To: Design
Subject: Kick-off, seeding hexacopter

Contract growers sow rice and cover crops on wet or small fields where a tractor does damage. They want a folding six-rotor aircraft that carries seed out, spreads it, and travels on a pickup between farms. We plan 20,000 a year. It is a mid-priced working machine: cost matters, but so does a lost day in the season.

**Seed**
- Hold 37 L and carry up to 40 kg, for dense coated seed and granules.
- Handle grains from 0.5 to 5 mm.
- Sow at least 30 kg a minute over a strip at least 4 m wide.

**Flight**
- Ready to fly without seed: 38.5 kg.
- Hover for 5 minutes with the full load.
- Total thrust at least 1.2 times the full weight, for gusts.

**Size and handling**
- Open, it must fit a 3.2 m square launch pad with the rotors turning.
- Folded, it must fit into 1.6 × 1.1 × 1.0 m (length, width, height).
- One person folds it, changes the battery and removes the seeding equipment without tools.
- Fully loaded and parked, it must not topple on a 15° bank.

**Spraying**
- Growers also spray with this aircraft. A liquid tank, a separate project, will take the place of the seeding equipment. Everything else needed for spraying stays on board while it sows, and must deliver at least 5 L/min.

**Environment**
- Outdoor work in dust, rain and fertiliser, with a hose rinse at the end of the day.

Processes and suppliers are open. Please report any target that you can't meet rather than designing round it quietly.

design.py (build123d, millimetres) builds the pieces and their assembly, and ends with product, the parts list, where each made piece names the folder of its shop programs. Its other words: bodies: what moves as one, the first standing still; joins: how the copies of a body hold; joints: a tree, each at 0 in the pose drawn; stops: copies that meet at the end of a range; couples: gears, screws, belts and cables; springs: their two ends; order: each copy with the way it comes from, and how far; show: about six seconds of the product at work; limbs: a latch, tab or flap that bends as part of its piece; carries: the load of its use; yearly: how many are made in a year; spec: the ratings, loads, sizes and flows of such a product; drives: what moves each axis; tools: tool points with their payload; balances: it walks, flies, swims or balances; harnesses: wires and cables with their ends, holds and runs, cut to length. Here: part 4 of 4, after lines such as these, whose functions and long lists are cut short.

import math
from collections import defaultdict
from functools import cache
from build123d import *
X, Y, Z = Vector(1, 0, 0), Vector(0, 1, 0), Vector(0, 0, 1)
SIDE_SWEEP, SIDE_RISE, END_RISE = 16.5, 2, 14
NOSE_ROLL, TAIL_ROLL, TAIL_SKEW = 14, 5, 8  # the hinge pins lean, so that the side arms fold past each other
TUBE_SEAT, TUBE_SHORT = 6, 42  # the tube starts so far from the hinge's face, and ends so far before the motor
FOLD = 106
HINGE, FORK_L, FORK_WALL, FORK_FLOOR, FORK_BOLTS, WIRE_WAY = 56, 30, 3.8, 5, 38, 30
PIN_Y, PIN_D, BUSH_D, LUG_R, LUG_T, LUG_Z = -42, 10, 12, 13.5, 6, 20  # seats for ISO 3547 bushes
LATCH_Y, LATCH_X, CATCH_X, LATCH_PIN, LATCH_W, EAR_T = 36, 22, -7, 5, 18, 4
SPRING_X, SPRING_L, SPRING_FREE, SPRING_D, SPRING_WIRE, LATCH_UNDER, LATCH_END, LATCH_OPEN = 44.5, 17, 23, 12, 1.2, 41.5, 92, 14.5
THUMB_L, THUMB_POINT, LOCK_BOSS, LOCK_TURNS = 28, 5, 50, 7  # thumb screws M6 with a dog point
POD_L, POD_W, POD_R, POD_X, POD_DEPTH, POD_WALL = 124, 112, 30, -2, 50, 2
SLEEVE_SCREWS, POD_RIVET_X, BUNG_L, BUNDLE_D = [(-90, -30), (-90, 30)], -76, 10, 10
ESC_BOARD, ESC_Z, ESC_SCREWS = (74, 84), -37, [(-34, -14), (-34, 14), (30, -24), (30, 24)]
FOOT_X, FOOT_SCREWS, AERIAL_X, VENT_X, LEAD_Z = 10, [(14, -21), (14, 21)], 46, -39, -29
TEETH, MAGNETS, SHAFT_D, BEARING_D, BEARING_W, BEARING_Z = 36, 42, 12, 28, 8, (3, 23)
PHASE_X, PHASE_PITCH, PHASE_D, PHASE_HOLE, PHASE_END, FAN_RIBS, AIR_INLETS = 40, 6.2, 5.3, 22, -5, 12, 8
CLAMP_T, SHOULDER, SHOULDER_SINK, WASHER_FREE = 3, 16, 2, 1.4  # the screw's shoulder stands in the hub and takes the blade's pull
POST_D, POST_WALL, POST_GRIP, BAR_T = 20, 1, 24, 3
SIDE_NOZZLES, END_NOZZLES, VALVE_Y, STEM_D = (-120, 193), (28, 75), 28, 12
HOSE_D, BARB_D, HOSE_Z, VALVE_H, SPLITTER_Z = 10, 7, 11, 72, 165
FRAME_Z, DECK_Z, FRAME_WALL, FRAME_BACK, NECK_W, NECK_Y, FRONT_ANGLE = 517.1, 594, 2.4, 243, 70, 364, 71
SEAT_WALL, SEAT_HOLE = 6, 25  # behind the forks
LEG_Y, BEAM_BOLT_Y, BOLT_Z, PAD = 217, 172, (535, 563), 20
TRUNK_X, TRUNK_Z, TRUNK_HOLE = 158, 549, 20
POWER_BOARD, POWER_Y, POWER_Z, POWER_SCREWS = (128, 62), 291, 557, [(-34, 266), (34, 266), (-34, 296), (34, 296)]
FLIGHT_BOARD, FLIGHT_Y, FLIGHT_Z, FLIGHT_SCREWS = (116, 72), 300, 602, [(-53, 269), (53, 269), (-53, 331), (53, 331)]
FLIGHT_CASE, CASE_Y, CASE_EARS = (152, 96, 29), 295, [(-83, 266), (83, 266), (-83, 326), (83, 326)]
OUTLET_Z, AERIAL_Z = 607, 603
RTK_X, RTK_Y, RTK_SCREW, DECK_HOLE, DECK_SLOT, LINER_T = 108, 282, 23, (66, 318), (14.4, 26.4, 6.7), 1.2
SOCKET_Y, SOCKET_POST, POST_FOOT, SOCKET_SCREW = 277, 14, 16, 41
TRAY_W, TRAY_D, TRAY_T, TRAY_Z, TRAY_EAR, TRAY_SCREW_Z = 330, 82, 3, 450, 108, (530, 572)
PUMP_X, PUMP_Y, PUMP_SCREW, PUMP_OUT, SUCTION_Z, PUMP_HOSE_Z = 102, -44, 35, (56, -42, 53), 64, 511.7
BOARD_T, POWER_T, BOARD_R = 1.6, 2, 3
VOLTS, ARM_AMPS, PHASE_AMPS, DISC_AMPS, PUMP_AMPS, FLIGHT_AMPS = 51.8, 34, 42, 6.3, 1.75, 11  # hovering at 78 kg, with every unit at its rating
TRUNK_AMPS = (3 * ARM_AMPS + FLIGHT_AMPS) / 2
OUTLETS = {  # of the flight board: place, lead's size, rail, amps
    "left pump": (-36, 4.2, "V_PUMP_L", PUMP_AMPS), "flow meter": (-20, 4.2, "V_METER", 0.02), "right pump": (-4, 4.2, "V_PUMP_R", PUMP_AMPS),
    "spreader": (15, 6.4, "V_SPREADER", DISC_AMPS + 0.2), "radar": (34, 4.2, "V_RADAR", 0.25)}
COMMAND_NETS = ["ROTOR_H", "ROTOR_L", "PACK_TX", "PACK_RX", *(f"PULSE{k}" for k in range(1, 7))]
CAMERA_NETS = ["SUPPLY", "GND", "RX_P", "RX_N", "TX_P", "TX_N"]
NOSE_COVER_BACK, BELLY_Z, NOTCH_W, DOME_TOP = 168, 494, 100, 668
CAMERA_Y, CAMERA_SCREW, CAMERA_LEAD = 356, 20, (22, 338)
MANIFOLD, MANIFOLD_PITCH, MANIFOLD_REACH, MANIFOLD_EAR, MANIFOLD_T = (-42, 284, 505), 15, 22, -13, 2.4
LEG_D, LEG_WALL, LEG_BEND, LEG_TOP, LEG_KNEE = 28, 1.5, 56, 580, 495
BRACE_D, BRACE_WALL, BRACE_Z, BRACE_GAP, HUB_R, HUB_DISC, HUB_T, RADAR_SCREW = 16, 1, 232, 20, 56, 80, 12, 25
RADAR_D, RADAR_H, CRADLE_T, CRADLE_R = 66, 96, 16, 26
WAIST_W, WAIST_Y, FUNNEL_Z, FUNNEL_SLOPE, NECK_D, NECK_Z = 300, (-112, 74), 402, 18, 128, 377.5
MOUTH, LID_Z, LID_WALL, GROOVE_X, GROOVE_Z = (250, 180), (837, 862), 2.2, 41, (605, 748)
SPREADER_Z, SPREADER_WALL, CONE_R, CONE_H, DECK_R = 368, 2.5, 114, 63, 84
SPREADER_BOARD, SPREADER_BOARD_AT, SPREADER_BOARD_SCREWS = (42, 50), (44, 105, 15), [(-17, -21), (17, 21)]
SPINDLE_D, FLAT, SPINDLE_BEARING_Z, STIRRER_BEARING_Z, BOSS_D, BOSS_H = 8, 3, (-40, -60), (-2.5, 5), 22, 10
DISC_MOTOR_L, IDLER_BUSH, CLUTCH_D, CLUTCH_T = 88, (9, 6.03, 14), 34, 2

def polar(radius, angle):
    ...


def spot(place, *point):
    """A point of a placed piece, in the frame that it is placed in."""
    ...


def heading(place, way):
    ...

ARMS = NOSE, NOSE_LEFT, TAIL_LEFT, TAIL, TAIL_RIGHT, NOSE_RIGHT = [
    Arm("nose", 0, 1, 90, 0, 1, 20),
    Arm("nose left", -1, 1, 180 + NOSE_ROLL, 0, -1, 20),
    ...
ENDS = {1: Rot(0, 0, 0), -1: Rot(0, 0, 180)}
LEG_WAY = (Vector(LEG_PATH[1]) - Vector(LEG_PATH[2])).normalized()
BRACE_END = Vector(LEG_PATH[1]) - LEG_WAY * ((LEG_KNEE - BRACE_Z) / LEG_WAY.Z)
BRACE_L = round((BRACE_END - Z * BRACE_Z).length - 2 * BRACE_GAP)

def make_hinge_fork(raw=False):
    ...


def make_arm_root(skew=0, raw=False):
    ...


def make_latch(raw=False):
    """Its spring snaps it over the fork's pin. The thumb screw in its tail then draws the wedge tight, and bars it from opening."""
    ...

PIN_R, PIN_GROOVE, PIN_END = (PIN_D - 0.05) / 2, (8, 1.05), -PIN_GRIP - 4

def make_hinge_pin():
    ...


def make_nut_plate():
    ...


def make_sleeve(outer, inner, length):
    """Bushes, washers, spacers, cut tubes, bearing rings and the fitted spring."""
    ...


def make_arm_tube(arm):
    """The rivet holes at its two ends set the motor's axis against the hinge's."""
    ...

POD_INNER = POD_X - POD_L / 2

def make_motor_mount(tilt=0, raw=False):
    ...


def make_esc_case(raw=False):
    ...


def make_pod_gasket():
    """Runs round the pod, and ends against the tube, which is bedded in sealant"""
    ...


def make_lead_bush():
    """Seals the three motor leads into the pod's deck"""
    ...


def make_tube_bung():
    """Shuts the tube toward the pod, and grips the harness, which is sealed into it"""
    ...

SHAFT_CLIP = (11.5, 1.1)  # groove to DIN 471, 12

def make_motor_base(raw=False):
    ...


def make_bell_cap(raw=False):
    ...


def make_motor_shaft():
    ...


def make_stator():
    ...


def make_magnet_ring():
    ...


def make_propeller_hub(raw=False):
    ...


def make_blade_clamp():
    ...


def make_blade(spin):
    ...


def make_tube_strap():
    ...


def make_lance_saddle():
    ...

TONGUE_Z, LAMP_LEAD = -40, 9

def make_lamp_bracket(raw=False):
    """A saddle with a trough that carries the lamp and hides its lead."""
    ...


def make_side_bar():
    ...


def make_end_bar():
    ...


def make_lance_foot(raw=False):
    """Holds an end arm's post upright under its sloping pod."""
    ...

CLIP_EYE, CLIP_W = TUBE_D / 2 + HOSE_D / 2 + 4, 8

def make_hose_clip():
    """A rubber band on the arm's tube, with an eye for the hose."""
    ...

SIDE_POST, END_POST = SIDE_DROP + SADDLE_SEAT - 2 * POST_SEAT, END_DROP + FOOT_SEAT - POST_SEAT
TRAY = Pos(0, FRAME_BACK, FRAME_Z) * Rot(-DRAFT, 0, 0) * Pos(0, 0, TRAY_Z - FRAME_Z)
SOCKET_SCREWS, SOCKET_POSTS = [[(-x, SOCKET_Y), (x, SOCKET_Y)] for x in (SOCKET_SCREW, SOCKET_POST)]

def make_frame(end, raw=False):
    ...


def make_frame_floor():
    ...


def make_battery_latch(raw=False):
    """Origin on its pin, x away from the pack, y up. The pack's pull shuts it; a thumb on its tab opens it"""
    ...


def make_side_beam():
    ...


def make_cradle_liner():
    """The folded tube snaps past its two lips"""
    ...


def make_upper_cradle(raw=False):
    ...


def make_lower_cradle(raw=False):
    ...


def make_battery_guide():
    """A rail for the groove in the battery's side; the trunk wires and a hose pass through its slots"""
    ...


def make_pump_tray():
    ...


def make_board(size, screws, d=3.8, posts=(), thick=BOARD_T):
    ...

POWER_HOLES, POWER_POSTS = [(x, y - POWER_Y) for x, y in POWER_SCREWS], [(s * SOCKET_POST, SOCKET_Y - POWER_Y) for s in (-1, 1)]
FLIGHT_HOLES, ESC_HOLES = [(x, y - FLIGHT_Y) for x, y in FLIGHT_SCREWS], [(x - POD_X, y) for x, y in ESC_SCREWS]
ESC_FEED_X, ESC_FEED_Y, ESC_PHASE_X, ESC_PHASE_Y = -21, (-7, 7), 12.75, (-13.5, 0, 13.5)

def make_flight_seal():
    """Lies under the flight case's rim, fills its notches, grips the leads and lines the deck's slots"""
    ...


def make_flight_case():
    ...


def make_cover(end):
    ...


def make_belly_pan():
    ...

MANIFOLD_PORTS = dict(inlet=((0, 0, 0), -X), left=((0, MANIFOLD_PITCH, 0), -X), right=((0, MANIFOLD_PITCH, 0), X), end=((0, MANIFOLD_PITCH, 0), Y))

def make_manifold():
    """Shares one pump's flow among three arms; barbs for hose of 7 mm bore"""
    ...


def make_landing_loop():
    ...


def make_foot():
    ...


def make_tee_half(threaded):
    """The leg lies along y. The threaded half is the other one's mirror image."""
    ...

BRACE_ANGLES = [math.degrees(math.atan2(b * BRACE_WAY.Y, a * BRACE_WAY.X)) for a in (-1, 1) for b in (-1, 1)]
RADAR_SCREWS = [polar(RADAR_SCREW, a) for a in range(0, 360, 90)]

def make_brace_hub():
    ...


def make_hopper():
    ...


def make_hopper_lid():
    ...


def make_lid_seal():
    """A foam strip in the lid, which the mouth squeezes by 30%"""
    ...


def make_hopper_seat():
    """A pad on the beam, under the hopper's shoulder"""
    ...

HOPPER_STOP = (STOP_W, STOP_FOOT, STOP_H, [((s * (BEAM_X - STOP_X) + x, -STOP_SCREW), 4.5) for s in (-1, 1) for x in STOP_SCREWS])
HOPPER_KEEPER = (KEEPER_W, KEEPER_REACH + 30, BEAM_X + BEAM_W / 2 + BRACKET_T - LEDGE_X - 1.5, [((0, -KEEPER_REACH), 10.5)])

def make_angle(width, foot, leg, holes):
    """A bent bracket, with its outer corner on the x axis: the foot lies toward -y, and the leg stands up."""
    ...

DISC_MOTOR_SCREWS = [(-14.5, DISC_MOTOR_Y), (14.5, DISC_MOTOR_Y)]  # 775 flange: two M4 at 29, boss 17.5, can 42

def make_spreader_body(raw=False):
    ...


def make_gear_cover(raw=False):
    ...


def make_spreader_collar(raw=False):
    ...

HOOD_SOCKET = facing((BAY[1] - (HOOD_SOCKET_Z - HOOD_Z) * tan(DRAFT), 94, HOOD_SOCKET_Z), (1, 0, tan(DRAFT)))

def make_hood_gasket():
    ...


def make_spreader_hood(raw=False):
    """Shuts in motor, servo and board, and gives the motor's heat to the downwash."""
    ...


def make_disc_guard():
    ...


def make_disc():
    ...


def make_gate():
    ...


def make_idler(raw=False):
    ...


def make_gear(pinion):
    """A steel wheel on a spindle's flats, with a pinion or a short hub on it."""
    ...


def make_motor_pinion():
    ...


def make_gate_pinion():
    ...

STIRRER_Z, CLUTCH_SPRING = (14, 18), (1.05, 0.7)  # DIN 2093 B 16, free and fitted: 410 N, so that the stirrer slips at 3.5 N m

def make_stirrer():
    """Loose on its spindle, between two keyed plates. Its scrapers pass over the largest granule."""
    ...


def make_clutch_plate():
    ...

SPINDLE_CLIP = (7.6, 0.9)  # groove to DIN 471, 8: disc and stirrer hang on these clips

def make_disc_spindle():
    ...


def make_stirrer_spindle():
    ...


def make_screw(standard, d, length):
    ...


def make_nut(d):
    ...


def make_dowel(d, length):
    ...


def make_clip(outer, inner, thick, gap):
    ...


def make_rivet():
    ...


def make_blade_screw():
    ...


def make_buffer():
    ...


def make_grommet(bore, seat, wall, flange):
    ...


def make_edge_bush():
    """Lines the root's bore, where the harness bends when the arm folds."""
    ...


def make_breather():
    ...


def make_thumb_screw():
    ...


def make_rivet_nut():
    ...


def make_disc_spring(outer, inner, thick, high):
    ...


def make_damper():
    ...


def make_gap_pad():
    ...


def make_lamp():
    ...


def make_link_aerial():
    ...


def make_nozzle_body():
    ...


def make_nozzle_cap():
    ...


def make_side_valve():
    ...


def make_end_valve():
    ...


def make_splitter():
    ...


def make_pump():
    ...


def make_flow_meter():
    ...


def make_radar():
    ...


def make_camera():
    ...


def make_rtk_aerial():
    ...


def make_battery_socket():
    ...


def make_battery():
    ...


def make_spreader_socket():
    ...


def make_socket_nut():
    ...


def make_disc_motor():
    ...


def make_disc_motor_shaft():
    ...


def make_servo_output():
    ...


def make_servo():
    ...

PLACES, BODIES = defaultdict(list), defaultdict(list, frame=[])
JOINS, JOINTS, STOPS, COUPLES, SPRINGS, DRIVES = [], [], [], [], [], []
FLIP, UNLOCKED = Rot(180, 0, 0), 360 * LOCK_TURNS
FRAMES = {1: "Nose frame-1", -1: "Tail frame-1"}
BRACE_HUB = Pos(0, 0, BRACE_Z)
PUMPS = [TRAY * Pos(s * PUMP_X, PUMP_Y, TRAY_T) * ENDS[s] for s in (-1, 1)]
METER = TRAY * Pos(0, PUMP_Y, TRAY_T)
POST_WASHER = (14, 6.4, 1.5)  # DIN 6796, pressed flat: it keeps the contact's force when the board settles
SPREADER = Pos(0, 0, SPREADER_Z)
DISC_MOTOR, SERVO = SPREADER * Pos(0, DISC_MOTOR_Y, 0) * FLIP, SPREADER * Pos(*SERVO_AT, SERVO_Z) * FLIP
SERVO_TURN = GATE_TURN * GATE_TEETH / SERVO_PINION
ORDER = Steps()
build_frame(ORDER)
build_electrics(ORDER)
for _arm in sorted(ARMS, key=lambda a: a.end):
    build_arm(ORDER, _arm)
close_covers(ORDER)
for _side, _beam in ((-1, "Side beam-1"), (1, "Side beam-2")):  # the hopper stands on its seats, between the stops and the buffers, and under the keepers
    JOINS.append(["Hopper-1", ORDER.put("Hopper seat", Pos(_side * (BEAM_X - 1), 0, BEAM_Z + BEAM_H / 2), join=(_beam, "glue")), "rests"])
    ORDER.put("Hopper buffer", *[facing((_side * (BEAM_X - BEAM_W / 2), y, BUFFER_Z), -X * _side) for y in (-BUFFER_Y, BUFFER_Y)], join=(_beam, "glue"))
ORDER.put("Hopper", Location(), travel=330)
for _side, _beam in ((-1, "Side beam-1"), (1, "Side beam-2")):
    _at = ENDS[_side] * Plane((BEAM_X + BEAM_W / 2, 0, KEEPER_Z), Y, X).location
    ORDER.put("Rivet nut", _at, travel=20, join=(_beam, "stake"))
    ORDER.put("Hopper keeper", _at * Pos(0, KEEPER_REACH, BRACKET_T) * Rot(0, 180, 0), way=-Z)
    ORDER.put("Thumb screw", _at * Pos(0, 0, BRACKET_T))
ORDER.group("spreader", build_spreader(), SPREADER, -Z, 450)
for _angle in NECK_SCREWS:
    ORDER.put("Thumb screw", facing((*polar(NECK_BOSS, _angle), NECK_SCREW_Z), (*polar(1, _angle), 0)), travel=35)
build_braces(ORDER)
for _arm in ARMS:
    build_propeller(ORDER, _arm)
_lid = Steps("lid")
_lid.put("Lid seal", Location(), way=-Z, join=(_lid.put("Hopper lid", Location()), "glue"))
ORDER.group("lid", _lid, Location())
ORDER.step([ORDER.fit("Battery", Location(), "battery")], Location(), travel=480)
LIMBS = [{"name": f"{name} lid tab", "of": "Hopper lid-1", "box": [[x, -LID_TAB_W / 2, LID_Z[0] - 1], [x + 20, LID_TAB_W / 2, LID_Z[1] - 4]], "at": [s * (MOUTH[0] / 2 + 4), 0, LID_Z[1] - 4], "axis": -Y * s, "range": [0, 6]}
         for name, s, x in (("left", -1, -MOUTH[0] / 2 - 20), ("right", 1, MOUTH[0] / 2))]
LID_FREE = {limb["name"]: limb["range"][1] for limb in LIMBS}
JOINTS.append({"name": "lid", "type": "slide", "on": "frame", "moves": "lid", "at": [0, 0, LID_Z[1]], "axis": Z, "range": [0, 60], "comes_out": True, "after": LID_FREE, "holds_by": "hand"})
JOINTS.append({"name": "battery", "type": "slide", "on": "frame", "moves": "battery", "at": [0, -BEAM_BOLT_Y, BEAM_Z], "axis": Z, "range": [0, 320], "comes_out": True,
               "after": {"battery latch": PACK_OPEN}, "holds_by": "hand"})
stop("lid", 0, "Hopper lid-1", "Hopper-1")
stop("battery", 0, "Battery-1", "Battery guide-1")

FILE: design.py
# ---------------------------------------------------------------- wiring and hoses
# Rails:
#   VBAT 51.8 V, 215 A hovering at 78 kg: battery (its own fuse and switch cut everything) > socket > tail power board > two trunks, AWG8, 57 A each > nose power board.
#     Each power board feeds three speed controllers, and each of these drives its stator without sensors. All these leads are silicone AWG10 on M4 ring terminals.
#     At 78 kg a rotor lifts 128 N at 2200 rpm with 6.4 N m, and draws 34 A (42 A in a motor lead); empty, 12 A; for seconds, 9 N m, 180 N and 56 A.
#     There is no stop button: the pilot's command, a time-out or the battery's switch stops the drives.
#     The nose power board feeds the flight board (20 A fuse), and this the spreader (12 A), pumps, flow meter and radar (3 A each), and cameras (1 A each).
#     In the spreader, the disc motor (8 A; it limits itself to 7.5) and the gate (1 A) have a fuse each.
#   12 V, 1 A, on each speed controller: gate drivers, the arm's lamp and its spray valves.
#   5 V, 3 A, on the spreader board: gate servo.
#   3.3 V on each board: controllers, sensors and radios.
# Signals: one CAN bus for the rotors, with a pulse line to each as its backup; another for spreader, pumps and sensors; a serial pair from the battery;
#   Ethernet from each camera. The left aerial takes the pilot's commands; the right one sends pictures and readings.
# The spray pumps, hoses and valves stay dry while it sows. Hoses are pushed over their spigots and clamped; here they end at the tips
# Holds by "tape" are self-adhesive cable clips, and holds by "glue" are silicone

HARNESSES = []
POWER, FLIGHT = {1: "Power board-1", -1: "Power board-2"}, "Flight board-1"
CAN_CORES = (("H", "yellow"), ("L", "green"))
POLES = (("VBAT", "red"), ("GND", "black"))


def plug(board, ref, **more):
    return {"board": board, "ref": ref, **more}


def terminal(board, n, out, size=4, **more):
    return plug(board, f"J{n}", by=f"ring M{size}", out=out, **more)


def lead(on, place, at, out, by="lead", **more):
    return {"on": on, "by": by, "at": spot(place, *at), "out": heading(place, out), **more}


def barb(on, place, at, out):
    return lead(on, place, at, out, "fitting")


def hold(place, at, along, **how):
    return {"at": spot(place, *at), "along": heading(place, along), **how}


def way(place, *points):
    return [spot(place, *point) for point in points]


def harness(name, after, ends, runs, **more):
    HARNESSES.append({"name": name.capitalize(), **({"after": after} if after else {}), "ends": ends, "runs": runs, **more})


def cable(name, after, a, run, b, kind, d, holds=None, **more):
    harness(name, after, {"a": a, "b": b}, [["a", *run, "b"]], holds=holds or {}, cables=[{"kind": kind, "d": d, "from": "a", "to": "b", **more}])


def hose(name, after, a, run, b, holds=None):
    cable(name, after, a, run, b, "white PU hose 10x7", HOSE_D, holds, colour="white")


def unit_cores(rail, amps, heavy=""):
    return [(rail, "red" + heavy, amps), ("GND", "black" + heavy, amps), *((f"PAYLOAD_{line}", colour, 0.05) for line, colour in CAN_CORES)]


def unit_lead(name, run, b, holds=None):
    """From an outlet of the flight board, through the seal of its case."""
    (x, d, rail, amps), heavy = OUTLETS[name], name == "spreader"
    outlet = plug(FLIGHT, f"J{2 + list(OUTLETS).index(name)}", keyed="label", fitted_in_place=True)
    cores = [[net, str(pin), str(pin), colour, load] for pin, (net, colour, load) in enumerate(unit_cores(rail, amps, " 1.25 mm2" if heavy else ""), 1)]
    through = [(x, CASE_Y - FLIGHT_CASE[1] / 2 + y, OUTLET_Z) for y in (3, -3)]
    cable(name, FLIGHT, outlet, [run[0], *through, *run[1:]], b, "4x0.34 cable" if heavy else "4x0.22 cable", d, holds, cores=cores, colour="white" if heavy else "black")


def feed(a, b, size, amps):
    return [[net, f"{a}{k}.1", f"{b}{k}.1", f"{size} silicone {colour}", amps] for k, (net, colour) in enumerate(POLES)]


def signals(a, b, nets):
    colours = [colour for _, colour in CAN_CORES] + ["white"] * len(nets)
    return [[net, f"{a}.{pin}", f"{b}.{pin}", f"AWG28 silicone {colour}", 0.05] for pin, (net, colour) in enumerate(zip(nets, colours), 1)]


def camera_lead(end):
    """Its two ends and its cable."""
    name, n = ("NOSE", 1) if end > 0 else ("TAIL", 2)
    ends = {"video": plug(FLIGHT, f"J{11 + n}", keyed="label"), "camera": lead(f"Camera-{n}", ENDS[end], (*CAMERA_LEAD, BELLY_Z), Z, "PicoBlade 6", row=X, fitted_in_place=True)}
    colours = ("red", "black", "orange", "white", "green", "blue")
    cores = [[net if net == "GND" else f"{name}_{net}", str(pin), str(pin), colour, 0.2 if pin < 3 else 0.02] for pin, (net, colour) in enumerate(zip(CAMERA_NETS, colours), 1)]
    return ends, [{"kind": "6x0.08 twisted pair cable", "d": 3.6, "from": "video", "to": "camera", "cores": cores}]


def wire_arm(arm):
    """Supply and commands are gripped at the frame's wall and at the pod. Between these, the 64 mm of slack for folding lie as a loose coil in the tube."""
    turn, s, pod, board = ENDS[arm.end], arm.side * arm.end, arm.pod, POWER[arm.end]
    k, late, out = {1: 0, -1: 1, 0: 2}[s], {"after": arm.pin}, X * s if s else Y
    ends = {"bus": plug(board, f"J{13 + k}", keyed="label", **late), "node": plug(arm.board, "J7")}
    holds = {"pod": hold(pod, (-TUBE_SHORT - 12 - BUNG_L / 2, 0, 0), X, by=arm.bung), "wall": hold(arm.hinge, (-FORK_L - SEAT_WALL / 2, 0, 0), X, by=arm.grommet, **late)}
    pitch = 200 if s else 140
    coil = way(arm.tube, *[(x, *polar(13, 360 * x / pitch)) for x in range(30, arm.length - 95, pitch // 5)])
    runs = [{"via": ["wall", 803 if s else 483, *coil, "pod"], "cover": "braid"}, {"via": ["pod", 62, *way(pod, (-35, -14, -4)), "node"], "cover": "twisted"},
            {"via": ["bus", 160 if s else 110, *(way(turn, (s * 60, 318, 536), (s * 110, 305, 540)) if s else way(turn, (18, 330, 536), (4, 362, 542))), "wall"], "cover": "twisted"}]
    for n in range(len(POLES)):
        ends |= {f"feed{n}": terminal(board, 3 + 2 * k + n, heading(turn, out), **late), f"esc{n}": terminal(arm.board, 1 + n, heading(pod, X))}
        runs += [[f"feed{n}", 131 + 5 * n if s else 78, "wall"], ["pod", 95, *way(pod, (-12, ESC_FEED_Y[n], 3)), f"esc{n}"]]
    cables = []
    if arm.aerial:
        ends |= {"radio": plug(FLIGHT, "J9" if s < 0 else "J10", exit=X * s, **late), "aerial": lead(arm.aerial, pod, (AERIAL_X, 0, 6 - POD_DEPTH), Z)}
        holds["deck"] = hold(turn, (s * 82, DECK_HOLE[1] + 5, DECK_Z - FRAME_WALL - 1.2), (s * 0.7, -0.7, 0), by="tape", on=FRAMES[1], **late)
        runs += [["radio", 58, *way(turn, (s * 58, 331, 611), (s * (DECK_HOLE[0] + 1), DECK_HOLE[1] + 10, DECK_Z)), "deck"], ["deck", 125, *way(turn, (s * 120, 295, 565)), "wall"],
                 ["pod", 150, *way(pod, (-20, 22, 0), (22, 30, -10), (42, 10, -22)), "aerial"]]
        cables = [{"kind": "coax", "d": 1.13, "from": "radio", "to": "aerial"}]
    wires = feed("feed", "esc", "AWG10", ARM_AMPS) + signals("bus", "node", [*COMMAND_NETS[:2], f"PULSE{k + 1}>PULSE"])
    harness(f"{arm.name} arm", f"@{arm.name} controller", ends, runs, holds=holds, wires=wires, cables=cables)
    for side, net in enumerate("UVW", -1):  # long enough to be screwed on while the motor is held over the open pod
        ends = {"stator": lead(arm.stator, arm.motor, (PHASE_X, side * PHASE_PITCH, PHASE_END), -Z), "esc": terminal(arm.board, 4 + side, heading(pod, Y * side if side else X))}
        loop = way(pod, (26, side * 22, 4), (8, side * 40, -6)) if side else way(pod, (24, 0, 0), (24, -12, -14), (42, -12, -22))
        harness(f"{arm.name} phase {2 + side}", f"@{arm.name} controller", ends, [["stator", 110, *loop, "esc"]], wires=[[net, "esc.1", "stator.1", "AWG10 silicone black", PHASE_AMPS]])


def wire_lance(arm):
    pod, at = arm.pod, arm.lance
    ends = {"esc": plug(arm.board, "J6", fitted_in_place=True), "lamp": lead(arm.lamp, arm.lamp_place, (LAMP_LEAD, 0, 0), Z)}
    ends |= {f"valve{n}": lead(valve, place, (10.5, 0, 54), Z, "M5 3", fitted_in_place=True, keyed="label") for n, (valve, place) in enumerate(zip(arm.valves, arm.valve_places), 1)}
    holds = {"trough": hold(pod, (-76, 0, TONGUE_Z + 6), -X, by="glue", on=arm.bracket), "post": hold(at, (POST_D / 2 + 2.5, 0, 185 if arm.side else 140), -Z, tie=arm.post)}
    down = way(pod, (-150, 7, -33), (-178, 4, -33), (-188, 0, -60)) if arm.side else way(pod, (-90, -14, -25), (-80, -20, -46), (-40, -8, -56)) + way(at, (4, -18, 186), (21, 0, SPLITTER_Z))
    valves = [name for name in ends if "valve" in name]
    runs = [["esc", 48, *way(pod, (POD_INNER, 0, LEAD_Z)), "trough"], ["trough", 92, "lamp"],
            {"via": ["trough", 175 if arm.side else 220, *down, "post"], "cover": "sleeve"}, *(["post", 115 if arm.side else 78, name] for name in valves)]
    wires = [[net, f"esc.{2 * k + pin}", f"{name}.{pin}", "AWG26 black", 0.33 if k else 0.08] for k, name in enumerate(["lamp", *valves]) for pin, net in ((1, "+12V"), (2, name.upper()))]
    harness(f"{arm.name} lamp and valves", arm.board, ends, runs, holds=holds, wires=wires)


def port(end, name):
    at, out = MANIFOLD_PORTS[name]
    return barb(f"Manifold-{1 if end > 0 else 2}", ENDS[end] * Pos(MANIFOLD), Vector(at) + out * MANIFOLD_REACH, out)


def pipe_arm(arm):
    turn, s = ENDS[arm.end], arm.side * arm.end
    clips = {f"clip{n}": hold(place, (CLIP_EYE, 0, 0), Z, by=clip) for n, (clip, place) in enumerate(zip(arm.clips, arm.clip_places), 1)}
    inlets = [barb(valve, place, (0, 0, VALVE_H), Z) for valve, place in zip(arm.valves, arm.valve_places)]
    if s:
        run = [425 if s > 0 else 338, *way(turn, (s * 130, 297, 505), (s * 215, 270, 508), (s * 275, 282, 521)), "clip1", 231, "clip2", 290 if arm.end > 0 else 280]
        hose(f"{arm.name} hose", arm.pin, port(arm.end, "right" if s > 0 else "left"), run, inlets[0], clips)
        for side, name, length, nozzle, place in zip((-1, 1), ("inner", "outer"), (85, 160), arm.nozzles, arm.nozzle_places):
            hose(f"{arm.name} {name} nozzle hose", nozzle, barb(arm.valves[0], arm.valve_places[0], (side * 22, 0, HOSE_Z), X * side), [length], barb(nozzle, place, (20, 0, HOSE_Z), X))
    else:
        run = [275, *way(turn, (-43, 385, 505), (-42, 444, 535)), "clip1", 101, "clip2", 260, *way(arm.pod, (-150, 46, 8), (-85, 52, -50))]
        hose(f"{arm.name} hose", arm.pin, port(arm.end, "end"), run, barb(arm.splitter, arm.lance, (-28, VALVE_Y, SPLITTER_Z), -X), clips)
        for n, (y, inlet) in enumerate(zip((VALVE_Y, -VALVE_Y), inlets), 1):
            hose(f"{arm.name} valve hose {n}", arm.splitter, barb(arm.splitter, arm.lance, (0, y, SPLITTER_Z - 20), -Z), [SPLITTER_Z - 20 - VALVE_H + 0.2], inlet)


def wire_trunk(s, side):
    """Beside its supply, the left trunk carries the commands and the battery's data, and the right one the tail camera's lead."""
    nose, tail = ENDS.values()
    holds = on_beam(s, 166.4, TRUNK_Z, 140, 36, -68) | {"guide": hold(nose, (s * 162.3, -BEAM_BOLT_Y, TRUNK_Z), -Y, by="tape", on=f"Battery guide-{(3 - s) // 2}")}
    holds["leg"] = hold(nose, (s * 161.6, -LEG_Y, TRUNK_Z), -Y, by="tape", on=FRAMES[-1])
    ends, cables, wires = {}, [], feed("tail", "nose", "AWG8", TRUNK_AMPS)
    runs = [{"via": ["nose", 108, "beam1", 104.2, "beam2", 104.2, "beam3", 104.4, "guide", 45.1, "leg", 28.3, "tail"], "cover": "braid"}]
    for name, end in (("nose", 1), ("tail", -1)):
        turn, u = ENDS[end], s * end
        holds[name] = hold(turn * TRAY, (u * TRUNK_X, FRAME_WALL / 2, TRUNK_Z - TRAY_Z), -Y * end, by=f"Trunk grommet-{(3 + u) // 2 + 1 - end}")
        for n in range(len(POLES)):
            ends[f"{name}{n}"] = terminal(POWER[end], 10 - u + n, X * s, 5)
            runs.append([f"{name}{n}", 116 + 8 * n, *way(turn, (u * 132, 268 + 7 * n, 537)), name])
    if s < 0:
        ends |= {"nose_bus": plug(POWER[1], "J17"), "tail_bus": plug(POWER[-1], "J16")}
        runs += [{"via": ["nose_bus", 185, *way(nose, (-25, 268, 534), (-110, 270, 528)), "nose"], "cover": "twisted"}, {"via": ["tail_bus", 185, *way(tail, (28, 290, 534), (110, 270, 528)), "tail"], "cover": "twisted"}]
        wires += signals("tail_bus", "nose_bus", COMMAND_NETS[:4] + [f"{a}>{b}" for a, b in zip(COMMAND_NETS[4:7], COMMAND_NETS[7:])])
    else:
        plugs, cables = camera_lead(-1)
        ends |= plugs
        runs += [["video", 215, *way(nose, (DECK_HOLE[0] + 2, 311, DECK_Z), (88, 290, 574), (135, 266, 566)), "nose"], ["camera", 255, *way(tail, (*CAMERA_LEAD, FRAME_Z + 3), (0, 325, 533), (-110, 274, 527)), "tail"]]
    harness(f"{side} trunk", FLIGHT, ends, runs, holds=holds, wires=wires, cables=cables)


def on_beam(s, x, z, *ys):
    return {f"beam{n}": hold(ENDS[1], (s * x, y, z), -Y, by="tape", on=f"Side beam-{(3 + s) // 2}") for n, y in enumerate(ys, 1)}


def wire_body():
    (nose, tail), (slot_x, slot_y) = ENDS.values(), DECK_HOLE
    for s, side, pump, place in zip((-1, 1), ("left", "right"), ("Pump-1", "Pump-2"), PUMPS):
        wire_trunk(s, side)
        through = [(s * (FLIGHT_CASE[0] / 2 + x), RTK_Y, AERIAL_Z) for x in (-3, 2)]
        cable(f"{side} aerial lead", FLIGHT, plug(FLIGHT, "J7" if s < 0 else "J8", exit=X * s, fitted_in_place=True), [40, *through], lead(f"RTK aerial-{(3 + s) // 2}", nose, (s * (RTK_X - 18), RTK_Y, AERIAL_Z), -X * s), "coax", 1.13)
        unit_lead(f"{side} pump", [230 if s > 0 else 200, *way(nose, (s * 50, 220, 600), (s * 130, 205, 580))], lead(pump, place, (40, 0, 72), Z))
        hose(f"{side} suction hose", "Flow meter-1", barb("Flow meter-1", METER, (s * 34, 0, SUCTION_Z), X * s), [86.2], barb(pump, place, (18, 0, SUCTION_Z), -X))
        run = [122, "beam1", 110.2, "beam2", 102.6, "beam3", 195, *way(nose, (160, -FRAME_BACK, 505))] if s > 0 else [120, *way(nose, (-146, 271, 505), (-115, 284, 505))]
        holds = on_beam(s, 170.2, PUMP_HOSE_Z, 40, -70) | {"beam3": hold(nose, (163.7, -BEAM_BOLT_Y, PUMP_HOSE_Z), -Y, by="tape", on="Battery guide-1")} if s > 0 else {}
        hose(f"{side} pump hose", "@pumps", barb(pump, place, PUMP_OUT, -Y), run, port(-s, "inlet"), holds)
    ends, cables = camera_lead(1)
    harness("nose camera", FLIGHT, ends, [["video", 150, *way(nose, (slot_x + 2, slot_y + 2, DECK_Z), (60, 336, 558), (*CAMERA_LEAD, FRAME_Z + 3)), "camera"]], cables=cables)
    wires = [[net, f"a.{pin}", f"b.{pin}", f"AWG16 silicone {colour}", FLIGHT_AMPS / 2] for pin, (net, colour) in enumerate([("V_FLIGHT>VBAT", "red")] * 2 + [POLES[1]] * 2, 1)]
    harness("flight supply", FLIGHT, {"a": plug(POWER[1], "J19"), "b": plug(FLIGHT, "J1", keyed="label")}, [["a", 98, *way(nose, (-46, 338, 566), (-slot_x, slot_y + 2, DECK_Z - 2)), "b"]], wires=wires)
    harness("commands", FLIGHT, {"a": plug(POWER[1], "J16"), "b": plug(FLIGHT, "J11")}, [["a", 165, *way(nose, (-12, 297, 535), (-62, 292, 540), (-74, 296, 566), (-slot_x - 1, slot_y - 9, DECK_Z)), "b"]], wires=signals("a", "b", COMMAND_NETS))
    ends = {"a": lead("Battery socket-1", tail, (0, SOCKET_Y, DECK_Z), -Z), "b": plug(POWER[-1], "J18")}
    harness("battery data", POWER[-1], ends, [{"via": ["a", 80, *way(tail, (4, 255, 560), (6, 256, 542)), "b"], "cover": "twisted"}], wires=signals("a", "b", COMMAND_NETS[2:4]))
    unit_lead("flow meter", [115], lead("Flow meter-1", METER, (-10, 0, 76), Z))

    brace = BRACE_HUB * Rot(0, 0, BRACE_ANGLES[-1])
    ties = {"leg": hold(Pos(BRACE_END + LEG_WAY * 170), (-LEG_D / 2 - 2.5, 0, 0), -LEG_WAY, tie="Landing loop-1"), "outer": hold(brace, (255, 10.3, 0), -X, tie="Brace-4"), "inner": hold(brace, (110, 0, -10.3), -X, tie="Brace-4")}
    run = [350, *way(nose, (50, 228, 596), (68, 236, 520), (78, 239, 440)), "leg", 220, *way(brace, (BRACE_L - 30, 20, 24)), "outer", 146, *way(brace, (180, 8, -8)), "inner", 49]
    unit_lead("radar", run, lead("Radar-1", brace, (RADAR_D / 2 + 1, 0, -HUB_T - 8), X, "M8 4", after="@braces"), ties)


def wire_spreader():
    nose, board, socket = ENDS[1], "Spreader board-1", ("Spreader socket-1", SPREADER * HOOD_SOCKET)
    run = [275, *way(nose, (45, 200, 600), (130, 168, 545)), "beam", 130]
    unit_lead("spreader", run, lead(*socket, (0, 0, 14), Z, "M12 power 4", after="@spreader"), {"beam": hold(nose, (169.5, 112, 528), (0, -0.6, -0.8), by="tape", on="Side beam-2")})
    leads = lambda cores: [[net, f"a.{pin}", f"b.{pin}", f"AWG{16 if pin < 3 else 22} silicone {colour}", amps] for pin, (net, colour, amps) in enumerate(cores, 1)]
    harness("spreader socket", "@spreader collar", {"a": plug(board, "J1"), "b": lead(*socket, (0, 0, -10), -Z)}, [["a", 105, *way(SPREADER, (32, 124, 66), (34, 98, 70)), "b"]],
            wires=leads(unit_cores("VBAT", OUTLETS["spreader"][3])))
    harness("disc motor", "@spreader collar", {"a": plug(board, "J2"), "b": lead("Disc motor-1", DISC_MOTOR, (21, 0, -52), X)}, [["a", 58, "b"]],
            wires=leads([("V_DISC", "red", DISC_AMPS), ("GND", "black", DISC_AMPS), ("THROTTLE", "blue", 0.01), ("SPEED", "yellow", 0.01)]))
    wires = [[net, f"a.{pin}", f"b.{pin}", f"AWG24 {colour}", amps] for pin, (net, colour, amps) in enumerate((("GND", "brown", 1), ("+5V", "red", 1), ("GATE", "orange", 0.01)), 1)]
    harness("gate servo", "@spreader collar", {"a": plug(board, "J3"), "b": lead("Gate servo-1", SERVO, (10.1, 0, -22), X)}, [["a", 82, *way(SPREADER, (20, 84, 42), (0, 80.5, 42)), "b"]], wires=wires)


for _arm in ARMS:
    wire_arm(_arm)
    wire_lance(_arm)
    pipe_arm(_arm)
wire_body()
wire_spreader()


# ---------------------------------------------------------------- pieces

NYLON, CASTING, STAINLESS = "PA6-GF30", "aluminium A380", "stainless steel 303"
BLACK, PAINT, ANODISED, GREY, DUSTY = "#1d1e22 plastic", "#1b1c20 paint", "#34363e anodised aluminium", "#c9cad8 plastic", "#45464e plastic"
MADE = {
    (NYLON, BLACK): ["Battery guide", "Anticlockwise blade", "Clockwise blade", "Tube strap", "Lance saddle", "Lance foot", "Lamp bracket",
                     "Spreader body", "Spreader collar", "Gear cover", "Stirrer", "Idler gear", "Gate pinion", "Manifold"],
    (NYLON, DUSTY): ["Upper cradle", "Lower cradle", "Side spray bar", "End spray bar", "Tee half", "Threaded tee half", "Brace hub"],
    (CASTING, PAINT): ["Nose frame", "Tail frame", "Battery latch", "Spreader hood",
                       "Hinge fork", "Arm root", "Left tail arm root", "Right tail arm root", "Latch", "Side motor mount", "End motor mount", "Controller case", "Bell cap", "Propeller hub", "Flight case"],
    (CASTING, "#55566a paint"): ["Motor base"],
    ("aluminium 6063-T6", ANODISED): ["Side beam", "Brace", "Side lance post", "End lance post"],
    ("aluminium 6061-T6", ANODISED): ["Landing loop"],
    ("aluminium 5052-H32", ANODISED): ["Blade clamp", "Pump tray", "Frame floor", "Hopper stop", "Hopper keeper"],
    (STAINLESS, "stainless steel"): ["Motor shaft", "Disc spindle", "Stirrer spindle"],
    ("stainless steel 304", "stainless steel"): ["Hinge pin", "Clutch plate"],
    ("stainless spring steel 301", "stainless steel"): ["Latch spring"],
    ("mild steel S235", "zinc steel"): ["Nut plate"],
    ("ASA", GREY): ["Nose cover", "Tail cover", "Belly pan"],
    ("ASA", "#6b4f52 plastic"): ["Hopper lid"],
    ("HDPE", "#f6f3fa plastic"): ["Hopper"],
    ("PP", "#b08a4e plastic"): ["Disc guard"],
    ("PA6", "#7c6444 plastic"): ["Spreader disc"],
    ("acetal (POM)", "white plastic"): ["Gate"],
    ("sintered steel", "steel"): ["Disc gear", "Motor pinion", "Stirrer wheel"],
    ("FR4", "green plastic"): ["Power board", "Flight board", "Speed controller board", "Spreader board"],
    ("rubber EPDM", "black rubber"): ["Foot", "Hose clip", "Cradle liner", "Hopper seat", "Pod gasket", "Lead bush", "Tube bung", "Flight seal", "Hood gasket"],
}


def thread(d, pitch, places, z0, z1, male=False):
    return [{"male": male, "d": d, "pitch": pitch, "from": [x, y, z0], "to": [x, y, z1]} for x, y in places]


def unit(name, material, finish, grams, threads=(), **more):
    return {"bought": name, "material": material, "finish": finish, "grams": grams, **({"threads": threads} if threads else {}), **more}


def stems(places):
    return thread(STEM_D, 1.5, places, -BAR_T, -BAR_T - 10, True)


CARBON, DISC_MOTOR_NAME, SERVO_NAME = "#24262c plastic", "brushless motor 42 x 88 with controller, 52 V 285 W, 9000 rpm, speed output, current limit 7.5 A", "sealed digital servo 40 x 20, 5 V, 180 deg, 1 N m"
MOTOR_NAME = "frameless outrunner motor 10018, 36 slots, 42 poles, 77 rpm/V, 52 V 3600 W"
A2 = {"material": "stainless steel", "finish": "stainless steel"}  # machine screws without a lock nut carry a locking patch, which is not drawn
BOUGHT = {
    **{f"{arm.name.capitalize()} arm tube": unit(f"roll-wrapped carbon tube 42 x 39 x 717, drilled, {arm.name}", "carbon fibre", CARBON, 212) for arm in ARMS if arm.side},
    "End arm tube": unit("roll-wrapped carbon tube 42 x 39 x 397", "carbon fibre", CARBON, 117),
    "Stator": unit(MOTOR_NAME, "steel", "copper", 410),
    "Magnet ring": unit(MOTOR_NAME, "steel", "#4a4b5c paint", 168),
    "Wave washer": unit("wave spring washer 12.2 x 17 x 0.25, 1.3 free", "spring steel", "blackened steel", 0.2, flexible=True),

    "Clutch spring": unit("disc spring DIN 2093 B 16 x 8.2 x 0.6", "stainless spring steel", "stainless steel", 0.7, flexible=True),
    "Post washer": unit("conical spring washer DIN 6796 6", "spring steel", "zinc steel", 1.4),
    "Idler bush": unit("oiled sintered bronze bush 6 x 9 x 14", "bronze", "bronze", 3.3),
    "Thumb screw": unit("thumb screw M6 x 28, dog point, with locking patch", "stainless steel", BLACK, 8, thread(6, 1, [(0, 0)], 0, THUMB_POINT - THUMB_L, True)),
    "Rivet nut": unit("blind rivet nut M6, small head", "aluminium", "aluminium", 1.5, thread(6, 1, [(0, 0)], 0.5, -12), set=True),
    "Damper": unit("silicone bobbin mount 8 x 8, M3 stud and socket", "silicone rubber", "grey rubber", 1.4, thread(3, 0.5, [(0, 0)], 0, -6, True) + thread(3, 0.5, [(0, 0)], 8, 3)),
    "Breather": unit("snap-in breather and drain plug, IP67, for a hole of 6.5", "TPE", BLACK, 0.4),
    "Shaft circlip": unit("retaining clip for a shaft, DIN 471 12 x 1", "spring steel", "blackened steel", 0.5, flexible=True),
    "Spindle circlip": unit("retaining clip for a shaft, DIN 471 8 x 0.8", "spring steel", "blackened steel", 0.2, flexible=True),
    "Hinge bush": unit("wrapped composite bush 10 x 12 x 5", "bronze", "bronze", 1.5),
    "Blind rivet": unit("sealed blind rivet 4 x 9.5, dome, grip 3 to 5", "stainless steel", "stainless steel", 1.6, set=True),
    "Blade washer": unit("PTFE-faced foam friction washer 8.2 x 32 x 1.4", "PU foam", "white plastic", 0.8),
    "Blade screw": unit("shoulder screw 8 x 16, M6 x 9, stainless, with locking patch", "stainless steel", "stainless steel", 13, thread(6, 1, [(0, 0)], 0, -9, True)),
    "Lid seal": unit("self-adhesive foam strip 4.5 x 6", "EPDM foam", "black rubber", 4),
    "Hopper buffer": unit("self-adhesive rubber buffer 15 x 20", "rubber EPDM", "black rubber", 3.5),
    "Grommet": unit("grommet, bore 5, for a hole of 8 in a wall of 2", "rubber EPDM", "black rubber", 0.3),
    "Arm grommet": unit("split grommet, bore 10, for a hole of 25 in a wall of 6", "rubber EPDM", "black rubber", 4.5),
    "Trunk grommet": unit("split grommet, bore 13, for a hole of 20 in a wall of 2.4", "rubber EPDM", "black rubber", 1.5),
    "Edge bush": unit("rounded cable bush, bore 35, for a hole of 40", "rubber EPDM", "black rubber", 1.8),
    "Gap pad": unit("thermal gap pad 10 x 36 x 1, 6 W/mK, insulating", "silicone rubber", "grey rubber", 1),
    "Large washer": unit("large washer ISO 7093 M4", "stainless steel", "stainless steel", 0.8),
    "Red lamp": unit("potted LED lamp, red, 12 V 1 W", "PC", "#f0485a plastic", 9, thread(4, 0.7, [(0, 0)], 0, -8)),
    "Green lamp": unit("potted LED lamp, green, 12 V 1 W", "PC", "#3ff0b0 plastic", 9, thread(4, 0.7, [(0, 0)], 0, -8)),
    "Link aerial": unit("push-in dipole aerial 2.4 and 5.8 GHz", "TPE", BLACK, 10),
    "Nozzle body": unit("nozzle body with check valve, for 7 mm hose", "PP", BLACK, 10, stems([(0, 0)])),
    "Nozzle cap": unit("nozzle cap with seal and flat fan tip 110-01", "acetal", "#f2481c plastic", 11, thread(STEM_D, 1.5, [(0, 0)], 0, -11)),
    "Side valve": unit("solenoid spray valve 12 V 4 W, two outlets", "PP", DUSTY, 75, thread(4, 0.7, [(0, 0)], 0, 7)),
    "End valve": unit("solenoid spray valve 12 V 4 W with twin nozzle body", "PP", BLACK, 95, stems([(s * END_NOZZLES[0], END_NOZZLES[1] - VALVE_Y) for s in (-1, 1)])),
    "Hose splitter": unit("hose splitter, one to two, for 7 mm hose and 20 mm tube", "PP", BLACK, 18),
    "Pump": unit("brushless plunger pump with controller, 52 V 90 W, 4 L/min", "PP", BLACK, 620, thread(4, 0.7, [(-PUMP_SCREW, 0), (PUMP_SCREW, 0)], 0, 8)),
    "Flow meter": unit("two-channel electromagnetic flow meter with tank coupling, 1 W", "PP", BLACK, 150, thread(4, 0.7, [(0, -12), (0, 12)], 0, 8)),
    "Radar": unit("rotating 24 GHz radar, 52 V 12 W", "ASA", "#55566a plastic", 400, thread(4, 0.7, RADAR_SCREWS, 0, -8)),
    "Camera": unit("sealed FPV camera with lamps, 52 V 10 W", "ASA", DUSTY, 90, thread(4, 0.7, [(-CAMERA_SCREW, 0), (CAMERA_SCREW, 0)], 0, -8)),
    "RTK aerial": unit("helical GNSS aerial", "ASA", BLACK, 30),
    "Battery socket": unit("sealed battery socket, eight floating blades and data contacts, 60 V 350 A, with M6 posts", "PBT", BLACK, 170, thread(6, 1, SOCKET_POSTS, POWER_Z, POWER_Z + 14)),
    "Battery": unit("lithium polymer battery 14S 51.8 V 29 Ah, with protection, thermistor, fuse, switch and data port", "PC", "#3a3a44 plastic", 10100),
    "Spreader socket": unit("panel socket M12 power, 4 pins, 63 V 12 A, IP67, with leads", "brass", "nickel", 18, thread(16, 1.5, [(0, 0)], 0, -10, True)),
    "Socket nut": unit("panel nut M16 x 1.5", "brass", "nickel", 3, thread(16, 1.5, [(0, 0)], 0, 3)),
    "Disc motor": unit(DISC_MOTOR_NAME, "steel", "zinc steel", 520, thread(4, 0.7, [(x, 0) for x, _ in DISC_MOTOR_SCREWS], 0, -6)),
    "Disc motor shaft": unit(DISC_MOTOR_NAME, "steel", "steel", 15),
    "Gate servo": unit(SERVO_NAME, "pa6, glass-filled", BLACK, 58.8),
    "Gate servo output": unit(SERVO_NAME, "brass", "brass", 1.2),
    **{f"Bearing {size} {ring} ring": {"bought": f"BEARING {size}"} for size in (6001, 688) for ring in ("inner", "outer")},
    **{f"Screw {size}": {"bought": f"ISO4762 {size}", **A2} for size in ("M3x6", "M4x10", "M4x12", "M4x25", "M4x30", "M5x16", "M6x16")},
    **{f"Bolt M5x{length}": {"bought": f"ISO7380 M5x{length}", **A2} for length in (45, 50, 55)},
    **{f"Tapping screw {length}": {"bought": f"TAPPING 3.5x{length}", **A2} for length in (9.5, 13, 16, 19)},
    **{f"Nut {size}": {"bought": f"ISO10511 {size}", **A2} for size in ("M4", "M5")},
    **{f"Button screw {size}": {"bought": f"ISO7380 {size}", **A2} for size in ("M4x8", "M5x10")},
    "Latch pin": {"bought": "ISO2338 5x26", **A2},
    "Idler pin": {"bought": "ISO2338 6x35"},
    "E-clip": {"bought": "DIN6799 8", "material": "stainless spring steel", "finish": "stainless steel"},
}


def copies(piece, shape):
    return [place * shape for place in PLACES[piece]]


if __name__ == "__main__":
    assembly = Compound(children=[
        *copies("Nose frame", make_frame(1)),  # Nose frame
        *copies("Tail frame", make_frame(-1)),  # Tail frame
        *copies("Side beam", make_side_beam()),  # Side beam
        *copies("Frame floor", make_frame_floor()),  # Frame floor
        *copies("Battery latch", make_battery_latch()),  # Battery latch
        *copies("Upper cradle", make_upper_cradle()),  # Upper cradle
        *copies("Lower cradle", make_lower_cradle()),  # Lower cradle
        *copies("Battery guide", make_battery_guide()),  # Battery guide
        *copies("Pump tray", make_pump_tray()),  # Pump tray
        *copies("Flight case", make_flight_case()),  # Flight case
        *copies("Flight seal", make_flight_seal()),  # Flight seal
        *copies("Nose cover", make_cover(1)),  # Nose cover
        *copies("Tail cover", make_cover(-1)),  # Tail cover
        *copies("Belly pan", make_belly_pan()),  # Belly pan
        *copies("Manifold", make_manifold()),  # Manifold
        *copies("Power board", make_board(POWER_BOARD, POWER_HOLES, 3.2, [(at, 6.4) for at in POWER_POSTS], POWER_T)),  # Power board
        *copies("Flight board", make_board(FLIGHT_BOARD, FLIGHT_HOLES, 3.2)),  # Flight board
        *copies("Speed controller board", make_board(ESC_BOARD, ESC_HOLES, 3.2)),  # Speed controller board
        *copies("Spreader board", make_board(SPREADER_BOARD, SPREADER_BOARD_SCREWS)),  # Spreader board
        *copies("Landing loop", make_landing_loop()),  # Landing loop
        *copies("Foot", make_foot()),  # Foot
        *copies("Tee half", make_tee_half(False)),  # Tee half
        *copies("Threaded tee half", make_tee_half(True)),  # Threaded tee half
        *copies("Brace", make_sleeve(BRACE_D, BRACE_D - 2 * BRACE_WALL, BRACE_L)),  # Brace
        *copies("Brace hub", make_brace_hub()),  # Brace hub
        *copies("Hinge fork", make_hinge_fork()),  # Hinge fork
        *copies("Nut plate", make_nut_plate()),  # Nut plate
        *copies("Arm root", make_arm_root()),  # Arm root
        *copies("Left tail arm root", make_arm_root(-TAIL_SKEW)),  # Left tail arm root
        *copies("Right tail arm root", make_arm_root(TAIL_SKEW)),  # Right tail arm root
        *copies("Hinge pin", make_hinge_pin()),  # Hinge pin
        *copies("Latch", make_latch()),  # Latch
        *copies("Latch spring", make_sleeve(SPRING_D, SPRING_D - 2 * SPRING_WIRE, SPRING_L)),  # Latch spring
        *copies("Side motor mount", make_motor_mount()),  # Side motor mount
        *copies("End motor mount", make_motor_mount(END_RISE)),  # End motor mount
        *copies("Controller case", make_esc_case()),  # Controller case
        *copies("Pod gasket", make_pod_gasket()),  # Pod gasket
        *copies("Tube bung", make_tube_bung()),  # Tube bung
        *copies("Motor base", make_motor_base()),  # Motor base
        *copies("Bell cap", make_bell_cap()),  # Bell cap
        *copies("Motor shaft", make_motor_shaft()),  # Motor shaft
        *copies("Propeller hub", make_propeller_hub()),  # Propeller hub
        *copies("Blade clamp", make_blade_clamp()),  # Blade clamp
        *copies("Anticlockwise blade", make_blade(1)),  # Anticlockwise blade
        *copies("Clockwise blade", make_blade(-1)),  # Clockwise blade
        *copies("Hose clip", make_hose_clip()),  # Hose clip
        *copies("Cradle liner", make_cradle_liner()),  # Cradle liner
        *copies("Tube strap", make_tube_strap()),  # Tube strap
        *copies("Lamp bracket", make_lamp_bracket()),  # Lamp bracket
        *copies("Lance saddle", make_lance_saddle()),  # Lance saddle
        *copies("Lance foot", make_lance_foot()),  # Lance foot
        *copies("Side lance post", make_sleeve(POST_D, POST_D - 2 * POST_WALL, SIDE_POST)),  # Side lance post
        *copies("End lance post", make_sleeve(POST_D, POST_D - 2 * POST_WALL, END_POST)),  # End lance post
        *copies("Side spray bar", make_side_bar()),  # Side spray bar
        *copies("End spray bar", make_end_bar()),  # End spray bar
        *copies("Hopper", make_hopper()),  # Hopper
        *copies("Hopper lid", make_hopper_lid()),  # Hopper lid
        *copies("Lid seal", make_lid_seal()),  # Lid seal
        *copies("Hopper seat", make_hopper_seat()),  # Hopper seat
        *copies("Hopper stop", make_angle(*HOPPER_STOP)),  # Hopper stop
        *copies("Hopper keeper", make_angle(*HOPPER_KEEPER)),  # Hopper keeper
        *copies("Spreader body", make_spreader_body()),  # Spreader body
        *copies("Gear cover", make_gear_cover()),  # Gear cover
        *copies("Spreader collar", make_spreader_collar()),  # Spreader collar
        *copies("Spreader hood", make_spreader_hood()),  # Spreader hood
        *copies("Hood gasket", make_hood_gasket()),  # Hood gasket
        *copies("Disc guard", make_disc_guard()),  # Disc guard
        *copies("Spreader disc", make_disc()),  # Spreader disc
        *copies("Gate", make_gate()),  # Gate
        *copies("Gate pinion", make_gate_pinion()),  # Gate pinion
        *copies("Motor pinion", make_motor_pinion()),  # Motor pinion
        *copies("Idler gear", make_idler()),  # Idler gear
        *copies("Idler bush", make_sleeve(*IDLER_BUSH)),  # Idler bush
        *copies("Disc gear", make_gear(pinion=True)),  # Disc gear
        *copies("Stirrer wheel", make_gear(pinion=False)),  # Stirrer wheel
        *copies("Stirrer", make_stirrer()),  # Stirrer
        *copies("Clutch plate", make_clutch_plate()),  # Clutch plate
        *copies("Disc spindle", make_disc_spindle()),  # Disc spindle
        *copies("Stirrer spindle", make_stirrer_spindle()),  # Stirrer spindle
        *copies("Nose left arm tube", make_arm_tube(NOSE_LEFT)),  # Nose left arm tube
        *copies("Nose right arm tube", make_arm_tube(NOSE_RIGHT)),  # Nose right arm tube
        *copies("Tail left arm tube", make_arm_tube(TAIL_LEFT)),  # Tail left arm tube
        *copies("Tail right arm tube", make_arm_tube(TAIL_RIGHT)),  # Tail right arm tube
        *copies("End arm tube", make_arm_tube(NOSE)),  # End arm tube
        *copies("Stator", make_stator()),  # Stator
        *copies("Magnet ring", make_magnet_ring()),  # Magnet ring
        *copies("Red lamp", make_lamp()),  # Red lamp
        *copies("Green lamp", make_lamp()),  # Green lamp
        *copies("Link aerial", make_link_aerial()),  # Link aerial
        *copies("Nozzle body", make_nozzle_body()),  # Nozzle body
        *copies("Nozzle cap", make_nozzle_cap()),  # Nozzle cap
        *copies("Side valve", make_side_valve()),  # Side valve
        *copies("End valve", make_end_valve()),  # End valve
        *copies("Hose splitter", make_splitter()),  # Hose splitter
        *copies("Pump", make_pump()),  # Pump
        *copies("Flow meter", make_flow_meter()),  # Flow meter
        *copies("Radar", make_radar()),  # Radar
        *copies("Camera", make_camera()),  # Camera
        *copies("RTK aerial", make_rtk_aerial()),  # RTK aerial
        *copies("Battery socket", make_battery_socket()),  # Battery socket
        *copies("Battery", make_battery()),  # Battery
        *copies("Spreader socket", make_spreader_socket()),  # Spreader socket
        *copies("Socket nut", make_socket_nut()),  # Socket nut
        *copies("Disc motor", make_disc_motor()),  # Disc motor
        *copies("Disc motor shaft", make_disc_motor_shaft()),  # Disc motor shaft
        *copies("Gate servo", make_servo()),  # Gate servo
        *copies("Gate servo output", make_servo_output()),  # Gate servo output
        *copies("Bearing 6001 outer ring", make_sleeve(BEARING_D, 17.7, BEARING_W)),  # Bearing 6001 outer ring
        *copies("Bearing 6001 inner ring", make_sleeve(17.1, SHAFT_D, BEARING_W)),  # Bearing 6001 inner ring
        *copies("Bearing 688 outer ring", make_sleeve(16, 11, 5)),  # Bearing 688 outer ring
        *copies("Bearing 688 inner ring", make_sleeve(10.6, SPINDLE_D, 5)),  # Bearing 688 inner ring
        *copies("Hopper buffer", make_buffer()),  # Hopper buffer
        *copies("Grommet", make_grommet(5, 8, 2, 11)),  # Grommet
        *copies("Arm grommet", make_grommet(BUNDLE_D, SEAT_HOLE, SEAT_WALL, 29)),  # Arm grommet
        *copies("Trunk grommet", make_grommet(13, TRUNK_HOLE, FRAME_WALL, 22.6)),  # Trunk grommet
        *copies("Edge bush", make_edge_bush()),  # Edge bush
        *copies("Breather", make_breather()),  # Breather
        *copies("Damper", make_damper()),  # Damper
        *copies("Thumb screw", make_thumb_screw()),  # Thumb screw
        *copies("Rivet nut", make_rivet_nut()),  # Rivet nut
        *copies("Lead bush", make_lead_bush()),  # Lead bush
        *copies("Gap pad", make_gap_pad()),  # Gap pad
        *copies("Spindle circlip", make_clip(10.5, SPINDLE_CLIP[0], 0.8, 1.5)),  # Spindle circlip
        *copies("Wave washer", make_disc_spring(17, 12.2, 0.25, 1.3)),  # Wave washer
        *copies("Clutch spring", make_disc_spring(16, 8.2, 0.6, CLUTCH_SPRING[0])),  # Clutch spring
        *copies("Post washer", make_sleeve(*POST_WASHER)),  # Post washer
        *copies("Shaft circlip", make_clip(16, SHAFT_CLIP[0], 1, 2)),  # Shaft circlip
        *copies("E-clip", make_clip(16, PIN_GROOVE[0], 1, 6.5)),  # E-clip
        *copies("Hinge bush", make_sleeve(BUSH_D, PIN_D, 5)),  # Hinge bush
        *copies("Blind rivet", make_rivet()),  # Blind rivet
        *copies("Blade washer", make_sleeve(32, 8.2, WASHER_FREE)),  # Blade washer
        *copies("Blade screw", make_blade_screw()),  # Blade screw
        *copies("Large washer", make_sleeve(12, 4.3, 1)),  # Large washer
        *copies("Latch pin", make_dowel(LATCH_PIN, 26)),  # Latch pin
        *copies("Idler pin", make_dowel(6, 35)),  # Idler pin
        *copies("Nut M4", make_nut(4)),  # Nut M4
        *copies("Nut M5", make_nut(5)),  # Nut M5
        *copies("Button screw M4x8", make_screw("ISO7380", 4, 8)),  # Button screw M4x8
        *copies("Screw M3x6", make_screw("ISO4762", 3, 6)),  # Screw M3x6
        *copies("Screw M4x10", make_screw("ISO4762", 4, 10)),  # Screw M4x10
        *copies("Screw M4x12", make_screw("ISO4762", 4, 12)),  # Screw M4x12
        *copies("Screw M4x25", make_screw("ISO4762", 4, 25)),  # Screw M4x25
        *copies("Screw M4x30", make_screw("ISO4762", 4, 30)),  # Screw M4x30
        *copies("Button screw M5x10", make_screw("ISO7380", 5, 10)),  # Button screw M5x10
        *copies("Screw M6x16", make_screw("ISO4762", 6, 16)),  # Screw M6x16
        *copies("Screw M5x16", make_screw("ISO4762", 5, 16)),  # Screw M5x16
        *copies("Bolt M5x45", make_screw("ISO7380", 5, 45)),  # Bolt M5x45
        *copies("Bolt M5x50", make_screw("ISO7380", 5, 50)),  # Bolt M5x50
        *copies("Bolt M5x55", make_screw("ISO7380", 5, 55)),  # Bolt M5x55
        *copies("Tapping screw 9.5", make_screw("TAPPING", 3.5, 9.5)),  # Tapping screw 9.5
        *copies("Tapping screw 13", make_screw("TAPPING", 3.5, 13)),  # Tapping screw 13
        *copies("Tapping screw 16", make_screw("TAPPING", 3.5, 16)),  # Tapping screw 16
        *copies("Tapping screw 19", make_screw("TAPPING", 3.5, 19)),  # Tapping screw 19
    ])


def each(joint, value, arms=ARMS):
    return {f"{arm.name} {joint}": value for arm in arms}


product = {
    "name": "Seeding hexacopter",
    "yearly": 20000,
    "pieces": {name: {"folder": name.lower().replace(" ", "_"), "material": material, "finish": finish} for (material, finish), names in MADE.items() for name in names} | BOUGHT,
    "bodies": BODIES,
    "joins": JOINS,
    "joints": sorted(JOINTS, key=lambda j: (j["on"] != "frame") + j["on"].endswith(("rotor", "latch"))),
    "stops": STOPS,
    "couples": COUPLES,
    "springs": SPRINGS,
    "limbs": LIMBS,
    "drives": DRIVES,
    "tools": [{"on": "Hopper-1", "at": [0, 0, 650], "payload_kg": 40}],
    "carries": [{"on": ["Hopper-1"], "newtons": 392}],
    "balances": True,
    "harnesses": HARNESSES,
    "order": ORDER,
    "show": [
        {"move": {"gate servo": SERVO_TURN, **LID_FREE}, "seconds": 0.3},
        {"move": {"lid": 60}, "seconds": 0.4},
        {"move": {"lid": 0}, "seconds": 0.4},
        {"move": dict.fromkeys(LID_FREE, 0), "seconds": 0.2},
        {"move": {**each("rotor", 500), "disc motor": -2000, "gate servo": 0}, "seconds": 1, "steady": True},
        {"move": {**each("rotor", 2200), "disc motor": -9000}, "seconds": 2.4, "steady": True},
        {"move": {**{f"{arm.name} rotor": 7 * 360 + arm.parked for arm in ARMS}, "disc motor": -10000, "gate servo": SERVO_TURN}, "seconds": 0.8, "steady": True},
        {"move": each("lock", UNLOCKED), "seconds": 0.5},
        {"move": {**{blade: angle for arm in ARMS for blade, angle in arm.stowed.items()}, **each("latch", LATCH_OPEN)}, "seconds": 0.6},
        {"move": each("fold", FOLD, (NOSE, TAIL, TAIL_LEFT, TAIL_RIGHT)), "seconds": 0.9},
        {"move": each("fold", FOLD, (NOSE_LEFT, NOSE_RIGHT)), "seconds": 0.9},
    ],
    "spec": {
        "grams": 38500,
        "size": [None, None, LID_Z[1]],
        "volts": VOLTS,
        "loads": [{"on": arm.mount, "newtons": 180, "way": heading(arm.motor, Z), "at": arm.motor.position} for arm in (NOSE, NOSE_RIGHT, TAIL_LEFT)],  # a rotor's greatest thrust
        "flows": [{"of": "seed", "in": [0, -30, FUNNEL_Z + 20], "out": [0, -DECK_R, SPREADER_Z - CONE_H + 8], "open": {"gate servo": 0}, "shut": {"gate servo": SERVO_TURN}, "bore": 12}],
    },
}
